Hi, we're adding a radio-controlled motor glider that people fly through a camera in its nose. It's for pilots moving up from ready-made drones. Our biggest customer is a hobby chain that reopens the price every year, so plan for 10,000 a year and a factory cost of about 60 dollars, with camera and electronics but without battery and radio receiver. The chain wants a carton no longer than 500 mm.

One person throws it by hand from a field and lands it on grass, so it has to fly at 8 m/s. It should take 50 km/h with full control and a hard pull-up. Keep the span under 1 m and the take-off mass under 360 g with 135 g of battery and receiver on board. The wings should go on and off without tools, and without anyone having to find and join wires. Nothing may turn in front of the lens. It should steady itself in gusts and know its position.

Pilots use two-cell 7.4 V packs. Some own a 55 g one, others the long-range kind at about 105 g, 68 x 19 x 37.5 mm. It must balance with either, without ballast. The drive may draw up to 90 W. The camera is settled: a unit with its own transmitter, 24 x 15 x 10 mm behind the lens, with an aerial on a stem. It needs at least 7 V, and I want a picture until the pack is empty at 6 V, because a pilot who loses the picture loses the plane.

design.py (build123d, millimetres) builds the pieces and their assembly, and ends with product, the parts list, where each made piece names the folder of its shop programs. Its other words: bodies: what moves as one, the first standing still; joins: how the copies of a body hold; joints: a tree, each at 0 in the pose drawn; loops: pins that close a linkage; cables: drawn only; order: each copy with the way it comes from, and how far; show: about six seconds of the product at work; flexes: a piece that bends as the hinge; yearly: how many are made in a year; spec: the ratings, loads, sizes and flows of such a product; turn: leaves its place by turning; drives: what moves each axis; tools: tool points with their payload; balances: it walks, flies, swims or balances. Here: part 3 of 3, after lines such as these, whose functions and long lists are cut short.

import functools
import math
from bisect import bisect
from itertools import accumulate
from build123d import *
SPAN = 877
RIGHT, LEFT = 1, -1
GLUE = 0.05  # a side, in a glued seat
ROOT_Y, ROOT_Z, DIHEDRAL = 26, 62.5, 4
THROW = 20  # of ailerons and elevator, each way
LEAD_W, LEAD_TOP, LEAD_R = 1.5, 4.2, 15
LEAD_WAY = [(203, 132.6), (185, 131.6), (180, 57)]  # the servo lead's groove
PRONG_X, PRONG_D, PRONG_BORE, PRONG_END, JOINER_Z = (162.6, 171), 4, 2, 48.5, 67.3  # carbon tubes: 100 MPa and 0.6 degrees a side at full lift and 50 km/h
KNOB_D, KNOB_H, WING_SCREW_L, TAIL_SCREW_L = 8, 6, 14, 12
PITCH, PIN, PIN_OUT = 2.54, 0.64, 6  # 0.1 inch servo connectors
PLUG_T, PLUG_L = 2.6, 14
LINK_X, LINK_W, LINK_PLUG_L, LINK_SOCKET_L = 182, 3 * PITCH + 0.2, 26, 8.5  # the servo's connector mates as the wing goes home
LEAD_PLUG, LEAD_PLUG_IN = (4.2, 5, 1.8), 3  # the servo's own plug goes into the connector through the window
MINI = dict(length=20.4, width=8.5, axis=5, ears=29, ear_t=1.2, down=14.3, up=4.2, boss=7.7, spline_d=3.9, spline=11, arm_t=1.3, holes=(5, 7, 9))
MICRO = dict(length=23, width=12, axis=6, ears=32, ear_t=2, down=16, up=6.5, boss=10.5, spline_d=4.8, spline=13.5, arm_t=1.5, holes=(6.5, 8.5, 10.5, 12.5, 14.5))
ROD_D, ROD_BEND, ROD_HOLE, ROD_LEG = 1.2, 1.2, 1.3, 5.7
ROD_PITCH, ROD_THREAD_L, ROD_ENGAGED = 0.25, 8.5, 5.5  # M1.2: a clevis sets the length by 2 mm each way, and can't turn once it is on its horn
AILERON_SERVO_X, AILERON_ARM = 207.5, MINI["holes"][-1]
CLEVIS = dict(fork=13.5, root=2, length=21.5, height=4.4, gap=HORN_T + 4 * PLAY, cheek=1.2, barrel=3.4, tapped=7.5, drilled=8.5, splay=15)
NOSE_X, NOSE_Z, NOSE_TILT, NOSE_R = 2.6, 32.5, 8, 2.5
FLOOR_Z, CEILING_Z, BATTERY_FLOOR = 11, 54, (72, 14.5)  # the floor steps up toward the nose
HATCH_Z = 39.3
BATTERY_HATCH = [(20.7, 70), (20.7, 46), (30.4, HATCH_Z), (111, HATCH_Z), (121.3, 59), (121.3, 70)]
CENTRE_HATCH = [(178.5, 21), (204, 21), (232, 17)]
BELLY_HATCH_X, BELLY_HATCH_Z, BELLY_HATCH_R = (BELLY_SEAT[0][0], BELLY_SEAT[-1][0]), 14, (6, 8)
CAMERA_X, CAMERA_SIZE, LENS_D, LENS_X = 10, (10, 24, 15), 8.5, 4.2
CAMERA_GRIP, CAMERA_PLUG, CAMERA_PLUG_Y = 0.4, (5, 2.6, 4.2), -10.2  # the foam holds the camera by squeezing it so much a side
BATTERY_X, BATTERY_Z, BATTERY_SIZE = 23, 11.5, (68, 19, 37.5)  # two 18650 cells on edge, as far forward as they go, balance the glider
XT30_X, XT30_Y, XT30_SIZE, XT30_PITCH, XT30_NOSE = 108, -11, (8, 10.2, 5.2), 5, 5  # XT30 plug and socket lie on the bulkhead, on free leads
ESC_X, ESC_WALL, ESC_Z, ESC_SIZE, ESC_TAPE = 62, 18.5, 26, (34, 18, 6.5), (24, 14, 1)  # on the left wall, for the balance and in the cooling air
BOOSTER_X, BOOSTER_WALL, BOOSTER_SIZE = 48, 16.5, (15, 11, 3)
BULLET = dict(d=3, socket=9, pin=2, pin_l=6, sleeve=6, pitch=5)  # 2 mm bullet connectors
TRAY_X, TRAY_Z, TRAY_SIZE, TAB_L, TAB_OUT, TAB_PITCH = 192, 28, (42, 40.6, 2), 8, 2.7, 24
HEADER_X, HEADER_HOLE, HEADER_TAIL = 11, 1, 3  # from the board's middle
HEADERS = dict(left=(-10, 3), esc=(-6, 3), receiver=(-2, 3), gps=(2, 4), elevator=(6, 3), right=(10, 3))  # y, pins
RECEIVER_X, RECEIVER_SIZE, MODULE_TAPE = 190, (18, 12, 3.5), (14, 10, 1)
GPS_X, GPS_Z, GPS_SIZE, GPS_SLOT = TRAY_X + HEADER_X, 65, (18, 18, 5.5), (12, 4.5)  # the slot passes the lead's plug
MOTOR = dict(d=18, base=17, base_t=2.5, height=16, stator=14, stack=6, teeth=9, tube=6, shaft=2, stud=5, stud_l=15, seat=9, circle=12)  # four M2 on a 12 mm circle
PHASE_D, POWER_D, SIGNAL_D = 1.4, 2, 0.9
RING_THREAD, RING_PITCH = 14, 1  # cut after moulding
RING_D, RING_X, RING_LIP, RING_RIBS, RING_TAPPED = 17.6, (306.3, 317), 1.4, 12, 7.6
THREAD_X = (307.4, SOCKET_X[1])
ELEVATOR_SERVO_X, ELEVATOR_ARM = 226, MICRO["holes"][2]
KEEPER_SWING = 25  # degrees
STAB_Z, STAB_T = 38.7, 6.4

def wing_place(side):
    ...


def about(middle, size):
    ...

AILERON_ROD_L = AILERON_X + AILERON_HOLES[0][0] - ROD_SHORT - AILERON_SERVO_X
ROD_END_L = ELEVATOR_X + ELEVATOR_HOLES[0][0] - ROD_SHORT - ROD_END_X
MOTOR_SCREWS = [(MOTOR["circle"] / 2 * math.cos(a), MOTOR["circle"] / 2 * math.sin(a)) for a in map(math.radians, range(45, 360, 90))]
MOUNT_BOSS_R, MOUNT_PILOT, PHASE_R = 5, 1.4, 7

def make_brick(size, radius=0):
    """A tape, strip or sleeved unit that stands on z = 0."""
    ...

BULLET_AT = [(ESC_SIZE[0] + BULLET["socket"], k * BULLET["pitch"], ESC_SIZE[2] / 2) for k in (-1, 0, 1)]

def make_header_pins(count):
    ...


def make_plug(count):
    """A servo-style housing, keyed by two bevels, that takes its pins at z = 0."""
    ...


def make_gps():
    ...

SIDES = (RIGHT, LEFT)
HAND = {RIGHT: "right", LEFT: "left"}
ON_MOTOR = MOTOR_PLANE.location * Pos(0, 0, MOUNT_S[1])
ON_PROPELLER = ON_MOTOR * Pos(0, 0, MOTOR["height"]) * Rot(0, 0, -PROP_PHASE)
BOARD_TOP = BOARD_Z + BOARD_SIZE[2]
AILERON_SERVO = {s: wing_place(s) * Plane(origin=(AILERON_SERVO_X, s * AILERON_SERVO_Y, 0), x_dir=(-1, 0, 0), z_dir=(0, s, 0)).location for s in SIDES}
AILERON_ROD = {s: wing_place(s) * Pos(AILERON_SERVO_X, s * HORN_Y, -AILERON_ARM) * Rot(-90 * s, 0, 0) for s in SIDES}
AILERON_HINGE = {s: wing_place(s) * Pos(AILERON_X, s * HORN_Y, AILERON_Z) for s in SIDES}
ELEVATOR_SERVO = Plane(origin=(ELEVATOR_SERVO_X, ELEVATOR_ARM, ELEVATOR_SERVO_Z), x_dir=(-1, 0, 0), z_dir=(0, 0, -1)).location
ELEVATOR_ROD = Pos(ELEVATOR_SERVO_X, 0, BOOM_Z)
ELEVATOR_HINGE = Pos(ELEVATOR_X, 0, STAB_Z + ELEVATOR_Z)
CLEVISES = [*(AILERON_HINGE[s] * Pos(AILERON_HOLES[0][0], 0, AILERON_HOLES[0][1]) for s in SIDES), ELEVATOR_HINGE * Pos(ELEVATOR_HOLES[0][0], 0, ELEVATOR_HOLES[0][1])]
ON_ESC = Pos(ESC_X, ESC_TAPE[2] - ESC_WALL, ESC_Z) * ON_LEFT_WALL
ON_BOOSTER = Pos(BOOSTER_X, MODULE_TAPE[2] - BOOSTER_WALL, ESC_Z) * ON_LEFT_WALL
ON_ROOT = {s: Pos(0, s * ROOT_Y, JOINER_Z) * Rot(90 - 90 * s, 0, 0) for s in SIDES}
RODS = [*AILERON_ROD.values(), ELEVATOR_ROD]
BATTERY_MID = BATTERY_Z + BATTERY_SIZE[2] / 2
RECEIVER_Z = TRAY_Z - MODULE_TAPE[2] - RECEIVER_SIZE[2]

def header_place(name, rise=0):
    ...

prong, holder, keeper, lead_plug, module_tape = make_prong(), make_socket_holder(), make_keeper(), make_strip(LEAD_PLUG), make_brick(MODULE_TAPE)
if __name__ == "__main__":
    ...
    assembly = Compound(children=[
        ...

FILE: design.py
        header_place("gps") * Rot(0, 0, 90) * make_header_pins(4),  # GPS header pins-1
        header_place("gps", PITCH) * make_plug(4),  # GPS plug-1
        Pos(GPS_X, 0, GPS_Z) * make_gps(),  # GPS receiver-1
        Pos(RECEIVER_X, 0, TRAY_Z - MODULE_TAPE[2]) * module_tape,  # Receiver tape-1

        Pos(RECEIVER_X, 0, RECEIVER_Z) * make_brick(RECEIVER_SIZE, 0.8),  # Radio receiver-1
    ])


def spot(place, *point):
    return [round(v, 3) for v in (place * Pos(*point)).position]


def way(place, *direction):
    return [round(v, 5) for v in (place * Pos(*direction)).position - place.position]


def made(name, material, finish, **more):
    return {name: {"folder": name.lower().replace(" ", "_"), "material": material, "finish": finish, **more}}


def bought(name, what, material, finish, grams, **more):
    return {name: {"bought": what, "material": material, "finish": finish, "grams": grams, **more}}


def thread(male, d, pitch, start, end):
    return {"male": male, "d": d, "pitch": pitch, "from": list(start), "to": list(end)}


def copies(name, *numbers):
    return [f"{name}-{n}" for n in numbers]


def put(names, come=None, travel=40, **more):
    step = {"put": [names] if isinstance(names, str) else names, **more}
    return {**step, "from": list(come), "travel": travel} if come else step


def lead(d, colour, start, heading, *points, ending):
    """A cable on the airframe that leaves start along heading and arrives at the last point along ending."""
    spots = [start, *points]
    ways = [heading, *(tuple((Vector(b) - Vector(p)).normalized() + (Vector(p) - Vector(a)).normalized()) for a, p, b in zip(spots, spots[1:], spots[2:])), ending]
    return {"d": d, "finish": f"{colour} plastic", "through": [["airframe", [round(v, 2) for v in p], [round(v, 3) for v in Vector(w).normalized()]] for p, w in zip(spots, ways)]}


WHITE, BLACK, CARBON = "#f4f4f2 plastic", "#1c1c1e plastic", "#26262a plastic"
UP, DOWN, AFT, FORE, STARBOARD, PORT = (0, 0, 1), (0, 0, -1), (1, 0, 0), (-1, 0, 0), (0, 1, 0), (0, -1, 0)
SHAFT_AFT, SHAFT_FORE = way(ON_MOTOR, *UP), way(ON_MOTOR, *DOWN)
MOTOR_NAME = "brushless outrunner motor 1406, 2600 KV, 2S to 3S, 12 A, shaft M5"
MINI_NAME = "digital hobby servo 4.3 g, 5 V, plastic gears, 0.07 N m"
MICRO_NAME = "digital hobby servo 8 g, 5 V, plastic gears, 0.15 N m"
CAMERA_NAME = "FPV camera with 5.8 GHz transmitter and aerial, 7 to 28 V, 2.5 W"
HEADER_NAME = "pin header 1x{}, 2.54 mm pitch, straight"
HEADER_PINS, HEADER_BARS = ([*copies(f"Servo header {part}", 1, 2, 3, 4, 5), f"GPS header {part}-1"] for part in ("pins", "bar"))
PLUGS = [*copies("Servo plug", 1, 2, 3, 4, 5), "GPS plug-1"]
MOTOR_PLUGS = copies("Motor plug", 1, 2, 3)
PLUG_TOP = BOARD_TOP + PITCH + PLUG_L
SERVO_CORES, CORE_STEP = ("orange", "red", "brown"), SIGNAL_D + GLUE
ACROSS, ON_EDGE = (0, CORE_STEP, 0), (0, 0, CORE_STEP)
GPS_LOOP = [(207, 1, 60.6), (215, -3, 58), (219.5, -5, 50), (223, -5, 41), (219, -4, 35.5), (214, -2.5, 40), (212.5, -0.5, 50), (209, 1.5, 57)]  # slack for lifting the centre hatch


def ribbon(colours, heading, *rows, ending):
    """Cores side by side; each row gives a point of the way and the step from one core to the next there."""
    shifts = [k - (len(colours) - 1) / 2 for k in range(len(colours))]
    ways = [[Vector(point) + Vector(step) * k for point, step in rows] for k in shifts]
    return [lead(SIGNAL_D, colour, points[0], heading, *points[1:], ending=ending) for colour, points in zip(colours, ways)]


def to_board(name, heading, *rows, colours=SERVO_CORES):
    return ribbon(colours, heading, *rows, ((TRAY_X + HEADER_X, HEADERS[name][0], PLUG_TOP), (PITCH, 0, 0)), ending=DOWN)


def keeper_step(n):
    """Drops on the wire's leg, then swings onto the wire."""
    place = RODS[n - 1]
    return put(f"Keeper-{n}", turn={"at": spot(place, 0, 0, 0), "axis": way(place, *DOWN), "angle": KEEPER_SWING}, path=[way(place, 0, 0, 3), way(place, 0, -8, 0), way(place, 0, 0, -40 if n == 3 else 10)])


def wing_steps(side):
    n, hand, tilt = SIDES.index(side) + 1, HAND[side].capitalize(), wing_place(side)
    up, down, inboard = way(tilt, *UP), way(tilt, *DOWN), (0, -side, 0)
    return {"group": f"{HAND[side]} wing", "steps": [
        put(f"{hand} wing-1"),
        {"group": f"{HAND[side]} root", "steps": [put(f"{hand} root fitting-1"), put(f"Wing plug-{n}", inboard, 35), put(f"Plug screw-{n}", inboard, 15)]},
        put(f"@{HAND[side]} root", inboard, 45), put(f"Root peg-{n}", inboard, 25),
        put(f"Upper spar-{n}", up, 15), put(f"Lower spar-{n}", down, 15),
        put(f"Aileron hinge-{n}", down, 10), put(f"{hand} aileron-1", up, 15), put(f"Aileron horn-{n}", down, 20), put(copies("Stiffener", 2 * n - 1, 2 * n), up, 10),
        {"group": f"{HAND[side]} servo", "steps": [put([f"Aileron servo {part}-{n}" for part in ("case", "output", "arm")]), put(f"Aileron pushrod-{n}", way(tilt, *inboard), 15),
                                                   put(f"Clevis-{n}", AFT, 15), keeper_step(n)]},
        put(f"@{HAND[side]} servo", down, 25), put(f"Servo lead plug-{n}", path=[[0, side * (LEAD_PLUG_IN + 0.2), 0], [0, 0, -15]])]}


def aileron_lead(side):
    """Stands on edge in its groove, and lies flat at its plug."""
    level, tilt = LEAD_TOP - 1.5, wing_place(side)
    path = FilletPolyline(*LEAD_WAY, radius=LEAD_R)
    plan = [(AILERON_SERVO_X - MINI["axis"], LEAD_WAY[0][1]), *(tuple(path @ t)[:2] for t in (0.06, 0.14, 0.22, 0.32, 0.4, 0.65, 0.88, 0.95))]
    groove = [(spot(tilt, x, side * y, level), way(tilt, 0, 0, -CORE_STEP)) for x, y in plan]
    plug = spot(ON_ROOT[side], LINK_X, LINK_PLUG_L - LEAD_PLUG_IN + LEAD_PLUG[1], 0), (1.25, 0, 0)
    return ribbon(SERVO_CORES, FORE, *groove, plug, ending=(0, -side, 0))


def phase_lead(k):
    y = k * (PHASE_D + 0.05)
    nacelle = [spot(ON_MOTOR, y, r, s) for r, s in ((-PHASE_R + 0.8, MOTOR["base_t"] + 1.2), (-PHASE_R, 0), (-PHASE_R, -5), (-8, -11.5))]
    plug = spot(ON_ESC * Pos(BULLET["sleeve"], 0, 0), *BULLET_AT[k + 1])
    return lead(PHASE_D, "#202020", nacelle[0], way(ON_MOTOR, 0, -0.5, -1), *nacelle[1:], (288, y, 67), (276, y, 52), (264, y, 46.5), (254, y, 46), (240, y - 8, 43), (222, y - 13, 26), (205, y - 12, 19),
                (175, y - 13, 19 - k), (135, plug[1], plug[2] - 1), plug, ending=FORE)


def power_leads(k, colour):
    """Both halves of the XT30 hang on 60 mm of lead or more, and lift out of the bay together; k is 1 for the outer pole and -1 for the inner."""
    y, z, step = XT30_Y - k * XT30_PITCH / 2, HATCH_Z + XT30_SIZE[2] / 2, 1.1 * k
    pack = [(46, -12.5, 40.5 - step), (60, -13.6, 38.5 - step), (76, -13.6, 44.5 - step), (91, -12.8 - step, z)]
    loop = [(126, y, z), (138, -6 - step, 36), (138, -6 - step, 22), (124, -8 - step, 13.5), (100, -12 - step, 12.8)]
    return [lead(POWER_D, colour, (36, -BATTERY_SIZE[1] / 2, 39.5 - step), (1, -0.6, 0.2), *pack, (XT30_X - XT30_SIZE[0], y, z), ending=AFT),
            lead(POWER_D, colour, (XT30_X + XT30_SIZE[0] + 2, y, z), AFT, *loop, spot(ON_ESC, ESC_SIZE[0] - 6, ESC_SIZE[1] / 2, ESC_SIZE[2] / 2 - 1.5 * k), ending=(-1, 0, 0.8))]


def camera_leads(k, colour):
    """From the speed controller's battery terminals to the booster, and from there to the camera."""
    front, rear = (spot(ON_BOOSTER, x, 2 * k, BOOSTER_SIZE[2] / 2) for x in about(0, BOOSTER_SIZE[0]))
    plug = CAMERA_X + CAMERA_SIZE[0] + CAMERA_PLUG[0] / 2, CAMERA_PLUG_Y, NOSE_Z - k
    return [lead(1, colour, spot(ON_ESC, 0, 2 * k, ESC_SIZE[2] / 2), FORE, rear, ending=FORE), lead(1, colour, front, FORE, (31, -12, 30 - 1.5 * k), plug, ending=FORE)]


product = {
    "name": "Foam FPV pusher glider, 877 mm span",
    "yearly": 10000,
    # It flies. The neutral point lies 79 mm behind the root's leading edge; the centre of gravity 50 mm (20 % of the mean chord ahead), or 72 mm with a pack of 55 g.
    "balances": True,
    "pieces": {
        **made("Right pod shell", "foam", WHITE), **made("Left pod shell", "foam", WHITE),
        **made("Right wing", "foam", WHITE), **made("Left wing", "foam", WHITE), **made("Fin", "foam", WHITE), **made("Stabiliser", "foam", WHITE),
        **made("Right aileron", "foam", WHITE), **made("Left aileron", "foam", WHITE), **made("Elevator", "foam", WHITE),
        **made("Aileron hinge", "PET", WHITE, flexible=True), **made("Elevator hinge", "PET", WHITE, flexible=True),
        **made("Battery hatch", "foam", BLACK), **made("Centre hatch", "foam", BLACK), **made("Belly hatch", "foam", BLACK),
        **made("GPS lid", "PC", BLACK), **made("Equipment tray", "plywood", "plywood"),
        **made("Wing joiner", "PA6-GF30", BLACK), **made("Right root fitting", "PA6-GF30", BLACK), **made("Left root fitting", "PA6-GF30", BLACK),
        **made("Root peg", "PA6", BLACK), **made("Socket holder", "PA6", BLACK),
        **made("Aileron horn", "PA6-GF30", BLACK), **made("Elevator horn", "PA6-GF30", BLACK), **made("Keeper", "PA6", WHITE),
        **made("Clevis", "PA6", WHITE, flexible=True, set=True,  # its 1.2 mm cheeks spring over the horn
               threads=[thread(False, ROD_D, ROD_PITCH, (-CLEVIS["length"], 0, 0), (CLEVIS["tapped"] - CLEVIS["length"], 0, 0))]),
        **made("Aileron pushrod", "stainless steel 304", "stainless steel", threads=[thread(True, ROD_D, ROD_PITCH, (AILERON_ROD_L - ROD_THREAD_L, 0, 0), (AILERON_ROD_L, 0, 0))]),
        **made("Elevator pushrod", "stainless steel 304", "stainless steel"),
        **made("Pushrod end", "stainless steel 304", "stainless steel", threads=[thread(True, ROD_D, ROD_PITCH, (0, 0, ROD_END_L - ROD_THREAD_L), (0, 0, ROD_END_L))]),
        **made("Right pylon shell", "ABS", BLACK), **made("Left pylon shell", "ABS", BLACK), **made("Motor mount", "PA6-GF30", BLACK),
        **made("Boom socket", "PA6", BLACK, threads=[thread(True, RING_THREAD, RING_PITCH, (THREAD_X[0], 0, 0), (THREAD_X[1], 0, 0))]),
        **made("Boom ring", "PA6", BLACK, threads=[thread(False, RING_THREAD, RING_PITCH, (0, 0, 0), (0, 0, RING_TAPPED))]),
        **made("Boom collar", "PA6", BLACK), **made("Tail seat", "PA6-GF30", BLACK), **made("Tail spacer", "PA6", BLACK), **made("Nut plate", "PA6", BLACK),
        **made("Flight controller", "FR4", "green"),
        **bought("Boom", "carbon fibre tube 10 x 9, cut 345 long, notched and drilled", "carbon fibre", CARBON, 7.9),
        **bought("Joiner prong", "pultruded carbon tube 4 x 2, 97 long", "carbon fibre", CARBON, 1.4),
        **bought("Pushrod tube", "pultruded carbon tube 3 x 1.5, 381 long", "carbon fibre", CARBON, 3.1),
        **bought("Upper spar", "pultruded carbon strip 1 x 3, 302 long", "carbon fibre", CARBON, 1.4),
        **bought("Lower spar", "pultruded carbon strip 1 x 3, 302 long, lower", "carbon fibre", CARBON, 1.4),
        **bought("Stabiliser spar", "pultruded carbon strip 1 x 2, 200 long", "carbon fibre", CARBON, 0.6),
        **bought("Stiffener", "pultruded carbon rod 1 x 1, 100 long", "carbon fibre", CARBON, 0.15),
        **bought("Keel strip", "pultruded carbon strip 1 x 6, 95 long", "carbon fibre", CARBON, 0.9),
        **bought("Motor base", MOTOR_NAME, "aluminium 7075", "black anodised", 1.5, threads=[thread(False, 2, 0.4, (x, y, 0), (x, y, MOTOR["base_t"])) for x, y in MOTOR_SCREWS]),
        **bought("Motor stator", MOTOR_NAME, "copper on silicon steel", "copper", 5.6),
        **bought("Motor bearing", MOTOR_NAME, "bearing steel", "steel", 0.2),
        **bought("Motor bell", MOTOR_NAME, "aluminium and steel", "black anodised", 6, threads=[thread(True, 5, 0.8, (0, 0, MOTOR["height"]), (0, 0, MOTOR["height"] + MOTOR["stud_l"]))]),
        **bought("Propeller", "two-blade propeller 5 x 5 inch, bore 5", "PC", BLACK, 2.8),
        **bought("Aileron servo case", MINI_NAME, "ABS", BLACK, 3.9), **bought("Aileron servo output", MINI_NAME, "pom", WHITE, 0.2), **bought("Aileron servo arm", MINI_NAME, "pom", WHITE, 0.2),
        **bought("Elevator servo case", MICRO_NAME, "ABS", BLACK, 7.4), **bought("Elevator servo output", MICRO_NAME, "pom", WHITE, 0.3), **bought("Elevator servo arm", MICRO_NAME, "pom", WHITE, 0.3),
        **bought("Camera", CAMERA_NAME, "ABS", BLACK, 6.7), **bought("Camera lens", CAMERA_NAME, "glass", "#28406a plastic", 0.1), **bought("Camera aerial", CAMERA_NAME, "brass", "brass", 1.2),
        **bought("Camera plug", "keyed plug, 2 poles, 1.25 mm pitch, 1 A", "PA6", WHITE, 0.05),
        **bought("Battery", "lithium-ion battery pack of two high-drain 18650 cells, 7.4 V, 3000 mAh, 20 A, with 15 A protection board and thermistor", "lithium-ion cells in shrink sleeve", "#3a3f48 plastic", 104),
        **bought("Battery pad", "self-adhesive hook-and-loop pad 44 x 18", "PA6", BLACK, 0.6),
        **bought("Battery plug", "XT30 plug, 2 poles, 15 A", "PA6", "yellow plastic", 0.9), **bought("Battery socket", "XT30 socket, 2 poles, 15 A", "PA6", "yellow plastic", 0.7),
        **bought("Speed controller", "brushless speed controller 30 A, 2S to 3S, with 5 V 2 A regulator, low-voltage cut-off, current limit set to 10.7 A and bullet sockets", "circuit board in shrink sleeve", BLACK, 10),
        **bought("Camera booster", "buck-boost regulator module, 5 to 16 V in, 9 V 0.5 A out, with 1 A resettable fuse", "circuit board in shrink sleeve", BLACK, 1.2),
        **bought("Motor plug", "sprung bullet plug 2 mm, 20 A, in shrink sleeve", "brass", BLACK, 0.2),
        **bought("GPS receiver", "GPS receiver module 18 x 18 with patch aerial, 5 V", "ceramic on circuit board", "#b89a78 plastic", 4.5),
        **bought("Radio receiver", "2.4 GHz radio receiver module with ceramic aerial, 5 V, serial output", "circuit board in shrink sleeve", BLACK, 1.2),
        **bought("Speed controller tape", "double-sided foam tape 24 x 14 x 1", "foam", WHITE, 0.05),
        **bought("Board tape", "double-sided foam tape 20 x 18 x 3", "foam", WHITE, 0.1),
        **bought("Receiver tape", "double-sided foam tape 14 x 10 x 1", "foam", WHITE, 0.03), **bought("Booster tape", "double-sided foam tape 14 x 10 x 1", "foam", WHITE, 0.03),
        **bought("Servo header bar", HEADER_NAME.format(3), "pa6 or pbt, glass-filled", BLACK, 0.059), **bought("Servo header pins", HEADER_NAME.format(3), "brass, gold flash", "gold", 0.121),
        **bought("GPS header bar", HEADER_NAME.format(4), "pa6 or pbt, glass-filled", BLACK, 0.079), **bought("GPS header pins", HEADER_NAME.format(4), "brass, gold flash", "gold", 0.161),
        **bought("Servo plug", "keyed servo plug, 3 poles, 2.54 mm pitch, 3 A", "PA6", BLACK, 0.3), **bought("GPS plug", "keyed plug, 4 poles, 2.54 mm pitch", "PA6", BLACK, 0.4),
        **bought("Wing plug", "servo connector plug with screw lug, 3 poles, 2.54 mm pitch, 3 A, with a 1.25 mm socket at its back", "PA6", BLACK, 0.6),
        **bought("Servo lead plug", "keyed plug, 3 poles, 1.25 mm pitch, 1 A", "PA6", WHITE, 0.05),
        **bought("Wing socket", "servo connector socket with ears, 3 poles, 2.54 mm pitch, 3 A", "PA6", BLACK, 0.2),
        **bought("Wing thumb screw", "knurled thumb screw M3 x 14, head 8 x 6", "PA6", BLACK, 0.5, threads=[thread(True, 3, 0.5, (0, 0, 0), (0, 0, -WING_SCREW_L))]),
        **bought("Tail thumb screw", "knurled thumb screw M3 x 12, head 8 x 6", "PA6", BLACK, 0.45, threads=[thread(True, 3, 0.5, (0, 0, 0), (0, 0, -TAIL_SCREW_L))]),
        "Wing nut": {"bought": "ISO4032 M3"}, "Tail insert": {"bought": "INSERT M3x4"}, "Propeller nut": {"bought": "ISO7040 M5", "finish": "blackened steel"},
        "Motor screw": {"bought": "ISO7045 M2x4"}, "Mount screw": {"bought": "TAPPING 1.7x6", "finish": "blackened steel"}, "Plug screw": {"bought": "TAPPING 1.4x4.5", "finish": "blackened steel"},
        "Magnet": {"bought": "MAGNET 5x2"}, "Collar pin": {"bought": "ISO2338 1.5x4"},
    },
    "bodies": {
        "airframe": ["Right pod shell-1"],
        "rotor": ["Motor bell-1", "Propeller-1", "Propeller nut-1"],
        **{f"{HAND[s]} servo arm": [f"Aileron servo output-{n}", f"Aileron servo arm-{n}"] for n, s in enumerate(SIDES, 1)},
        **{f"{HAND[s]} pushrod": [f"Aileron pushrod-{n}", f"Keeper-{n}", f"Clevis-{n}"] for n, s in enumerate(SIDES, 1)},
        **{f"{HAND[s]} aileron": [f"{HAND[s].capitalize()} aileron-1", f"Aileron horn-{n}", *copies("Stiffener", 2 * n - 1, 2 * n)] for n, s in enumerate(SIDES, 1)},
        "elevator": ["Elevator-1", "Elevator horn-1", *copies("Stiffener", 5, 6)],
        "elevator servo arm": ["Elevator servo output-1", "Elevator servo arm-1"],
        "elevator pushrod": ["Elevator pushrod-1", "Pushrod tube-1", "Pushrod end-1", "Keeper-3", "Clevis-3"],
    },
    "joins": [  # foam takes contact adhesive on sanded and primed faces, carbon, steel and nylon take epoxy, the pylon's ABS solvent cement
        *[[name, f"{hand} pod shell-1", "glue"] for hand in ("Right", "Left") for name in (
            "Keel strip-1", "Equipment tray-1", "Wing joiner-1", *copies("Joiner prong", 1, 2), f"{hand} pylon shell-1", "Boom socket-1", *copies("Magnet", 1, 3, 6))],
        ["Left pod shell-1", "Right pod shell-1", "glue"], ["Left pylon shell-1", "Right pylon shell-1", "glue"], ["Elevator servo case-1", "Right pod shell-1", "glue"],
        ["Magnet-2", "Battery hatch-1", "glue"], ["Magnet-4", "Centre hatch-1", "glue"], ["Magnet-5", "Belly hatch-1", "glue"],
        *[[f"Magnet-{n}", f"Magnet-{n + 1}", "magnet"] for n in (1, 3, 5)],
        ["GPS receiver-1", "Centre hatch-1", "glue"], ["GPS lid-1", "Centre hatch-1", "glue"],
        ["Battery pad-1", "Right pod shell-1", "glue"], ["Battery socket-1", "Left pod shell-1", "rests"],
        ["Speed controller tape-1", "Left pod shell-1", "glue"], ["Booster tape-1", "Left pod shell-1", "glue"], ["Camera booster-1", "Booster tape-1", "glue"],
        ["Battery-1", "Battery pad-1", "glue"],  # hooks and loops, which peel apart
        # Plugs are held by their sprung contacts and pull off by hand
        ["Battery plug-1", "Battery socket-1", "press"], ["Camera plug-1", "Camera-1", "press"], *[[plug, "Speed controller-1", "press"] for plug in MOTOR_PLUGS],
        *[[plug, pins, "press"] for plug, pins in zip(PLUGS, HEADER_PINS)], *[[f"Servo lead plug-{n}", f"Wing plug-{n}", "press"] for n in (1, 2)],
        ["Speed controller-1", "Speed controller tape-1", "glue"], ["Board tape-1", "Equipment tray-1", "glue"], ["Flight controller-1", "Board tape-1", "glue"],
        ["Receiver tape-1", "Equipment tray-1", "glue"], ["Radio receiver-1", "Receiver tape-1", "glue"],
        *[[pins, "Flight controller-1", "solder"] for pins in HEADER_PINS],
        *[[name, f"{hand} wing-1", "glue"] for n, hand in enumerate(("Right", "Left"), 1) for name in (
            f"{hand} root fitting-1", f"Root peg-{n}", f"Upper spar-{n}", f"Lower spar-{n}", f"Aileron servo case-{n}", f"Aileron hinge-{n}")],
        *[[name, f"{hand} aileron-1", "glue"] for n, hand in enumerate(("Right", "Left"), 1) for name in (f"Aileron hinge-{n}", f"Aileron horn-{n}", *copies("Stiffener", 2 * n - 1, 2 * n))],
        *[[f"{spar} spar-{n}", f"{hand} root fitting-1", "glue"] for n, hand in enumerate(("Right", "Left"), 1) for spar in ("Upper", "Lower")],
        *[[prong, name, "glue"] for prong in copies("Joiner prong", 1, 2) for name in ("Wing joiner-1", *copies("Socket holder", 1, 2))],
        *[[f"Socket holder-{n}", name, "glue"] for n, hand in enumerate(("Right", "Left"), 1) for name in (f"{hand} pod shell-1", f"Wing socket-{n}")],
        *[[f"Keeper-{n}", wire, "snap"] for n, wire in enumerate((*copies("Aileron pushrod", 1, 2), "Elevator pushrod-1"), 1)],
        ["Elevator pushrod-1", "Pushrod tube-1", "glue"], ["Pushrod end-1", "Pushrod tube-1", "glue"], ["Collar pin-1", "Boom collar-1", "glue"],
        ["Boom collar-1", "Boom-1", "glue"], ["Fin-1", "Boom-1", "glue"], ["Tail seat-1", "Fin-1", "glue"], ["Nut plate-1", "Fin-1", "glue"],
        ["Tail insert-1", "Nut plate-1", "press"],  # its knurl is melted in with a hot tip
        ["Stabiliser spar-1", "Stabiliser-1", "glue"], ["Tail spacer-1", "Stabiliser-1", "glue"], ["Elevator hinge-1", "Stabiliser-1", "glue"],
        *[[name, "Elevator-1", "glue"] for name in ("Elevator hinge-1", "Elevator horn-1", *copies("Stiffener", 5, 6))],
    ],
    "joints": [
        {"name": "propeller", "type": "hinge", "on": "airframe", "moves": "rotor", "at": spot(ON_MOTOR, 0, 0, 8), "axis": SHAFT_FORE},  # clockwise from behind
        *[{"name": f"{HAND[s]} aileron", "type": "hinge", "on": "airframe", "moves": f"{HAND[s]} aileron", "at": spot(AILERON_HINGE[s], 0, 0, 0), "axis": way(wing_place(s), 0, 1, 0),
           "range": [-THROW, THROW], "flexes": f"Aileron hinge-{n}"} for n, s in enumerate(SIDES, 1)],
        {"name": "elevator", "type": "hinge", "on": "airframe", "moves": "elevator", "at": spot(ELEVATOR_HINGE, 0, 0, 0), "axis": [0, 1, 0], "range": [-THROW, THROW], "flexes": "Elevator hinge-1"},
        # A servo could turn 60 degrees each way; its clevis sets the neutral, and the flight controller limits it to these ranges
        *[joint for s in SIDES for joint in (
            {"name": f"{HAND[s]} servo", "type": "hinge", "on": "airframe", "moves": f"{HAND[s]} servo arm", "at": spot(AILERON_SERVO[s], 0, 0, MINI["boss"]), "axis": way(wing_place(s), 0, 1, 0), "range": [-20, 20]},
            {"name": f"{HAND[s]} rod eye", "type": "hinge", "on": f"{HAND[s]} servo arm", "moves": f"{HAND[s]} pushrod", "at": spot(AILERON_ROD[s], 0, 0, 2), "axis": way(wing_place(s), 0, 1, 0)})],
        {"name": "elevator servo", "type": "hinge", "on": "airframe", "moves": "elevator servo arm", "at": spot(ELEVATOR_SERVO, 0, 0, MICRO["boss"]), "axis": [0, 0, 1], "range": [-29, 29]},
        {"name": "elevator rod eye", "type": "ball", "on": "elevator servo arm", "moves": "elevator pushrod", "at": spot(ELEVATOR_ROD, 0, 0, 2), "axis": [0, 0, 1], "range": {"tilt": [-2, 2], "lean": [-2, 2], "turn": [-35, 35]}},
    ],
    "loops": [
        *[{"between": [f"{HAND[s]} pushrod", f"{HAND[s]} aileron"], "at": spot(CLEVISES[k], 0, 0, 0), "axis": way(wing_place(s), 0, 1, 0)} for k, s in enumerate(SIDES)],
        {"between": ["elevator pushrod", "elevator"], "type": "ball", "at": spot(CLEVISES[2], 0, 0, 0), "axis": [0, 1, 0]},
    ],
    "drives": [  # the servos' stall torque (rated: a third of it) and speed, geared by the lengths of arm and horn
        {"joint": "propeller", "by": ["Motor stator-1", "Motor bell-1"], "rated": 0.03, "peak": 0.04, "speed": 115000},
        *[{"joint": f"{HAND[s]} aileron", "by": [f"Aileron servo case-{n}", f"Aileron servo output-{n}"], "rated": 0.022, "peak": 0.065, "speed": 630} for n, s in enumerate(SIDES, 1)],
        {"joint": "elevator", "by": ["Elevator servo case-1", "Elevator servo output-1"], "rated": 0.066, "peak": 0.2, "speed": 370},
    ],
    # The bay is rated for 135 g of battery and receiver, which makes 320 g on take-off
    "tools": [{"on": "Battery pad-1", "at": [BATTERY_X + BATTERY_SIZE[0] / 2, 0, BATTERY_MID], "payload_kg": 0.135}],
    # Battery rail, 7.4 V (8.4 V full, 6 V empty), 13 A at most from 20 A cells, through the pack's 15 A protection and the XT30: speed controller (30 A) and booster (0.5 A).
    # 9 V rail, 0.5 A, from the booster behind its 1 A fuse: camera with transmitter (0.28 A), which needs 7 V or more. The booster also takes a 3S pack's 12.6 V.
    # Motor, 8.6 A at full throttle, 10.7 A at most by the speed controller's limit (90 W at 8.4 V): three 20 AWG phase wires from the bullet plugs, up the pylon. It has no encoder or brake; the controller senses back-EMF.
    # 5 V rail, 2 A, from the speed controller's regulator by its servo lead to the flight controller, whose headers feed the three servos (0.4 to 0.7 A
    # stalled; the ailerons' through the wing connectors), the radio receiver and the GPS receiver. 3.3 V rail, 50 mA, on the board: processor, gyro and accelerometer.
    # Start: the flight controller holds the motor until it senses the throw and the hand is clear.
    # Stop: the throttle cut and the loss of signal stop the motor; pulling the XT30 isolates everything. Servo leads have three 28 AWG cores: signal, 5 V, ground.
    "cables": [
        *power_leads(1, "red"), *power_leads(-1, "black"), *camera_leads(1, "red"), *camera_leads(-1, "black"),
        *[phase_lead(k) for k in (-1, 0, 1)],
        *to_board("esc", (1, 1, 0), (spot(ON_ESC, ESC_SIZE[0] - 2, 0, ESC_SIZE[2]), (0, 0, 2)), ((108, -2, 26), (0, 0.6, 0.9)), ((140, 0, 28), ACROSS), ((160, -2, 39), ACROSS), ((178, -6, 50), ACROSS), ((196, -6, 57), (0, 0.5, 1.2))),
        *to_board("receiver", FORE, ((RECEIVER_X - RECEIVER_SIZE[0] / 2, -2, RECEIVER_Z + 1.7), (0, PITCH, 0)), ((172, -2, 25.2), ACROSS), ((166.5, -2, 33), ACROSS), ((178, -2, 49), ACROSS), ((196, -2, 57), (0, 0.5, 1.2))),
        *to_board("gps", DOWN, *[(point, ACROSS) for point in ((GPS_X, HEADERS["gps"][0], GPS_Z), *GPS_LOOP)], colours=("white", "green", "red", "black")),
        *to_board("elevator", FORE, ((ELEVATOR_SERVO_X - MICRO["axis"], ELEVATOR_ARM - 1, CEILING_Z - 3), (0, -PITCH, 0)), ((214, 8, 53), (0, -0.7, -0.7)), ((208, 6.3, 58), (0, 0, -1.2))),
        *[core for s in SIDES for core in to_board(HAND[s], (0, -s, 0), ((LINK_X, s * (ROOT_Y - LINK_SOCKET_L), JOINER_Z), (PITCH, 0, 0)), ((LINK_X + 1.5, s * 14, 62), (1.6, 0, 0.6)),
                                                   ((189, s * 12, 58), ON_EDGE), ((197, s * 10.3, 57), (0, 0, 1.2)))],
        *[core for s in SIDES for core in aileron_lead(s)],
    ],
    "order": [
        put("Right pod shell-1"),
        {"group": "joiner", "steps": [put("Wing joiner-1"), put(copies("Joiner prong", 1, 2), PORT, 60), put("Wing nut-1", DOWN, 10)]},
        {"group": "tray", "steps": [
            put("Equipment tray-1"), put("Board tape-1", UP, 10), put("Receiver tape-1", DOWN, 10), put("Radio receiver-1", DOWN, 10),
            {"group": "board", "steps": [put("Flight controller-1"), *[put(list(header), UP, 15) for header in zip(HEADER_BARS, HEADER_PINS)]]}, put("@board", UP, 15)]},
        {"group": "drive", "steps": [
            put("Right pylon shell-1"), put("Left pylon shell-1", PORT, 20),
            {"group": "motor", "steps": [put(["Motor base-1", "Motor stator-1", *copies("Motor bearing", 1, 2), "Motor bell-1"]), put("Motor mount-1", SHAFT_FORE, 15),
                                         put(copies("Motor screw", 1, 2, 3, 4), SHAFT_FORE, 20)]},  # with thread-locking compound
            put("@motor", SHAFT_AFT, 25), put("Mount screw-1", way(ON_MOTOR, 0, 1, 0), 15)]},
        put("Keel strip-1", PORT), put("@joiner", PORT, 90), put("@tray", PORT, 60), put("@drive", PORT), put("Boom socket-1", PORT),
        put([f"Elevator servo {part}-1" for part in ("case", "output", "arm")], PORT),
        put(copies("Magnet", 1, 3, 6), PORT),
        {"group": "left shell", "steps": [
            put("Left pod shell-1"), put(["Speed controller tape-1", "Booster tape-1"], STARBOARD), put(["Speed controller-1", "Camera booster-1"], STARBOARD),
            put(MOTOR_PLUGS, path=[[8, 0, 0], [0, 30, 0]])]},
        put("@left shell", PORT, 70),
        put("Socket holder-1", STARBOARD), put("Wing socket-1", STARBOARD, 20), put("Socket holder-2", PORT), put("Wing socket-2", PORT, 20),
        put(PLUGS[:-1], UP),
        {"group": "rod", "steps": [put("Pushrod tube-1"), put("Elevator pushrod-1", FORE, 20), put("Pushrod end-1", AFT, 20)]},
        put("@rod", turn={"at": spot(ELEVATOR_ROD, 0, 0, 2), "axis": [0, -1, 0], "angle": 2.4}, path=[[0, 0, -4.45], [3.3, 0, 0], [0, 0, 1.5], [95, 0, 0]]), keeper_step(3),
        {"group": "tail", "steps": [
            put("Boom-1"), put("Boom collar-1", FORE, 70), put("Collar pin-1", UP, 10), put("Boom ring-1", AFT, 330),
            {"group": "fin", "steps": [put("Fin-1"), {"group": "nut", "steps": [put("Nut plate-1"), put("Tail insert-1", DOWN, 10)]}, put("@nut", STARBOARD, 20), put("Tail seat-1", AFT, 45)]},
            put("@fin", AFT, 130)]},
        put("@tail", AFT, 400),
        {"group": "stabiliser", "steps": [
            put("Stabiliser-1"), put("Stabiliser spar-1", UP, 10), put("Tail spacer-1", UP, 10), put("Elevator hinge-1", DOWN, 10), put("Elevator-1", UP, 15), put("Elevator horn-1", DOWN, 25), put(copies("Stiffener", 5, 6), UP, 10)]},
        put("@stabiliser", AFT, 70), put("Tail thumb screw-1", DOWN, 25),
        put("Clevis-3", path=[[ROD_ENGAGED + 0.5, 0, 0], [0, 0, -15]]),  # screwed on open, with the wire sprung down clear of the horn, then snapped shut
        wing_steps(RIGHT), put("@right wing", STARBOARD, 45), wing_steps(LEFT), put("@left wing", PORT, 45), put("Wing thumb screw-1", UP, 25),
        put("Propeller-1", SHAFT_AFT, 25), put("Propeller nut-1", SHAFT_AFT, 15),
        put(["Camera-1", "Camera lens-1", "Camera aerial-1"], path=[[18, 0, 0], [0, 0, 60]]), put("Camera plug-1", path=[[3, 0, 0], [20, 4, 0], [0, 0, 45]]),
        put("Battery pad-1", path=[[0, -3, 0], [0, 0, 45]]), put("Battery-1", (0.8, 0, 0.6), 70, turn={"at": [BATTERY_X, 0, BATTERY_Z + BATTERY_SIZE[2]], "axis": [0, -1, 0], "angle": 35}),
        put("Battery socket-1", path=[[-10, 0, 0], [0, 0, 40]]), put("Battery plug-1", path=[[-6, 0, 0], [0, 0, 40]]),
        {"group": "battery hatch", "steps": [put("Battery hatch-1"), put("Magnet-2", DOWN, 10)]},
        put("@battery hatch", (0.7, 0, 0.7), 40, turn={"at": [BATTERY_HATCH[0][0], 0, 56], "axis": [0, -1, 0], "angle": 18}),
        {"group": "centre hatch", "steps": [put("Centre hatch-1"), put("Magnet-4", DOWN, 10), put("GPS receiver-1", UP, 15), put("GPS lid-1", UP, 10)]},
        put("GPS plug-1", UP), put("@centre hatch", (0.7, 0, 0.7), 25, turn={"at": [CENTRE_HATCH[0][0], 0, 68], "axis": [0, -1, 0], "angle": 20}),
        {"group": "belly hatch", "steps": [put("Belly hatch-1"), put("Magnet-5", UP, 10)]},
        put("@belly hatch", (0.7, 0, -0.7), 30, turn={"at": [BELLY_HATCH_X[0], 0, 2], "axis": [0, 1, 0], "angle": 15}),
    ],
    "show": [
        {"move": {"propeller": 720, "elevator": -THROW}, "seconds": 1.2, "steady": True},
        {"move": {"propeller": 1800, "elevator": 0, "right aileron": -THROW, "left aileron": THROW}, "seconds": 1.2, "steady": True},
        {"move": {"propeller": 3240, "right aileron": THROW, "left aileron": -THROW}, "seconds": 1.6, "steady": True},
        {"move": {"propeller": 4320, "elevator": THROW, "right aileron": 0, "left aileron": 0}, "seconds": 1.2, "steady": True},
        {"move": {"propeller": 5040, "elevator": 0}, "seconds": 0.8, "steady": True},
    ],
    # 185 g with camera and flight controller, and 105 g of battery and radio receiver, which the user adds
    "spec": {"size": [682, SPAN, None], "grams": 290, "volts": 7.4, "watts": 90,
             "loads": [  # full lift and the tail's download at 50 km/h, and the static thrust
                 *[{"on": f"{HAND[s].capitalize()} wing-1", "newtons": 6.6, "way": way(wing_place(s), *UP), "at": spot(wing_place(s), 175, s * 205, 4)} for s in SIDES],
                 {"on": "Stabiliser-1", "newtons": 2, "way": list(DOWN), "at": [625, 0, STAB_Z]},
                 {"on": "Propeller-1", "newtons": 2.5, "way": SHAFT_FORE, "at": spot(ON_PROPELLER, 0, 0, 0)}]},
}
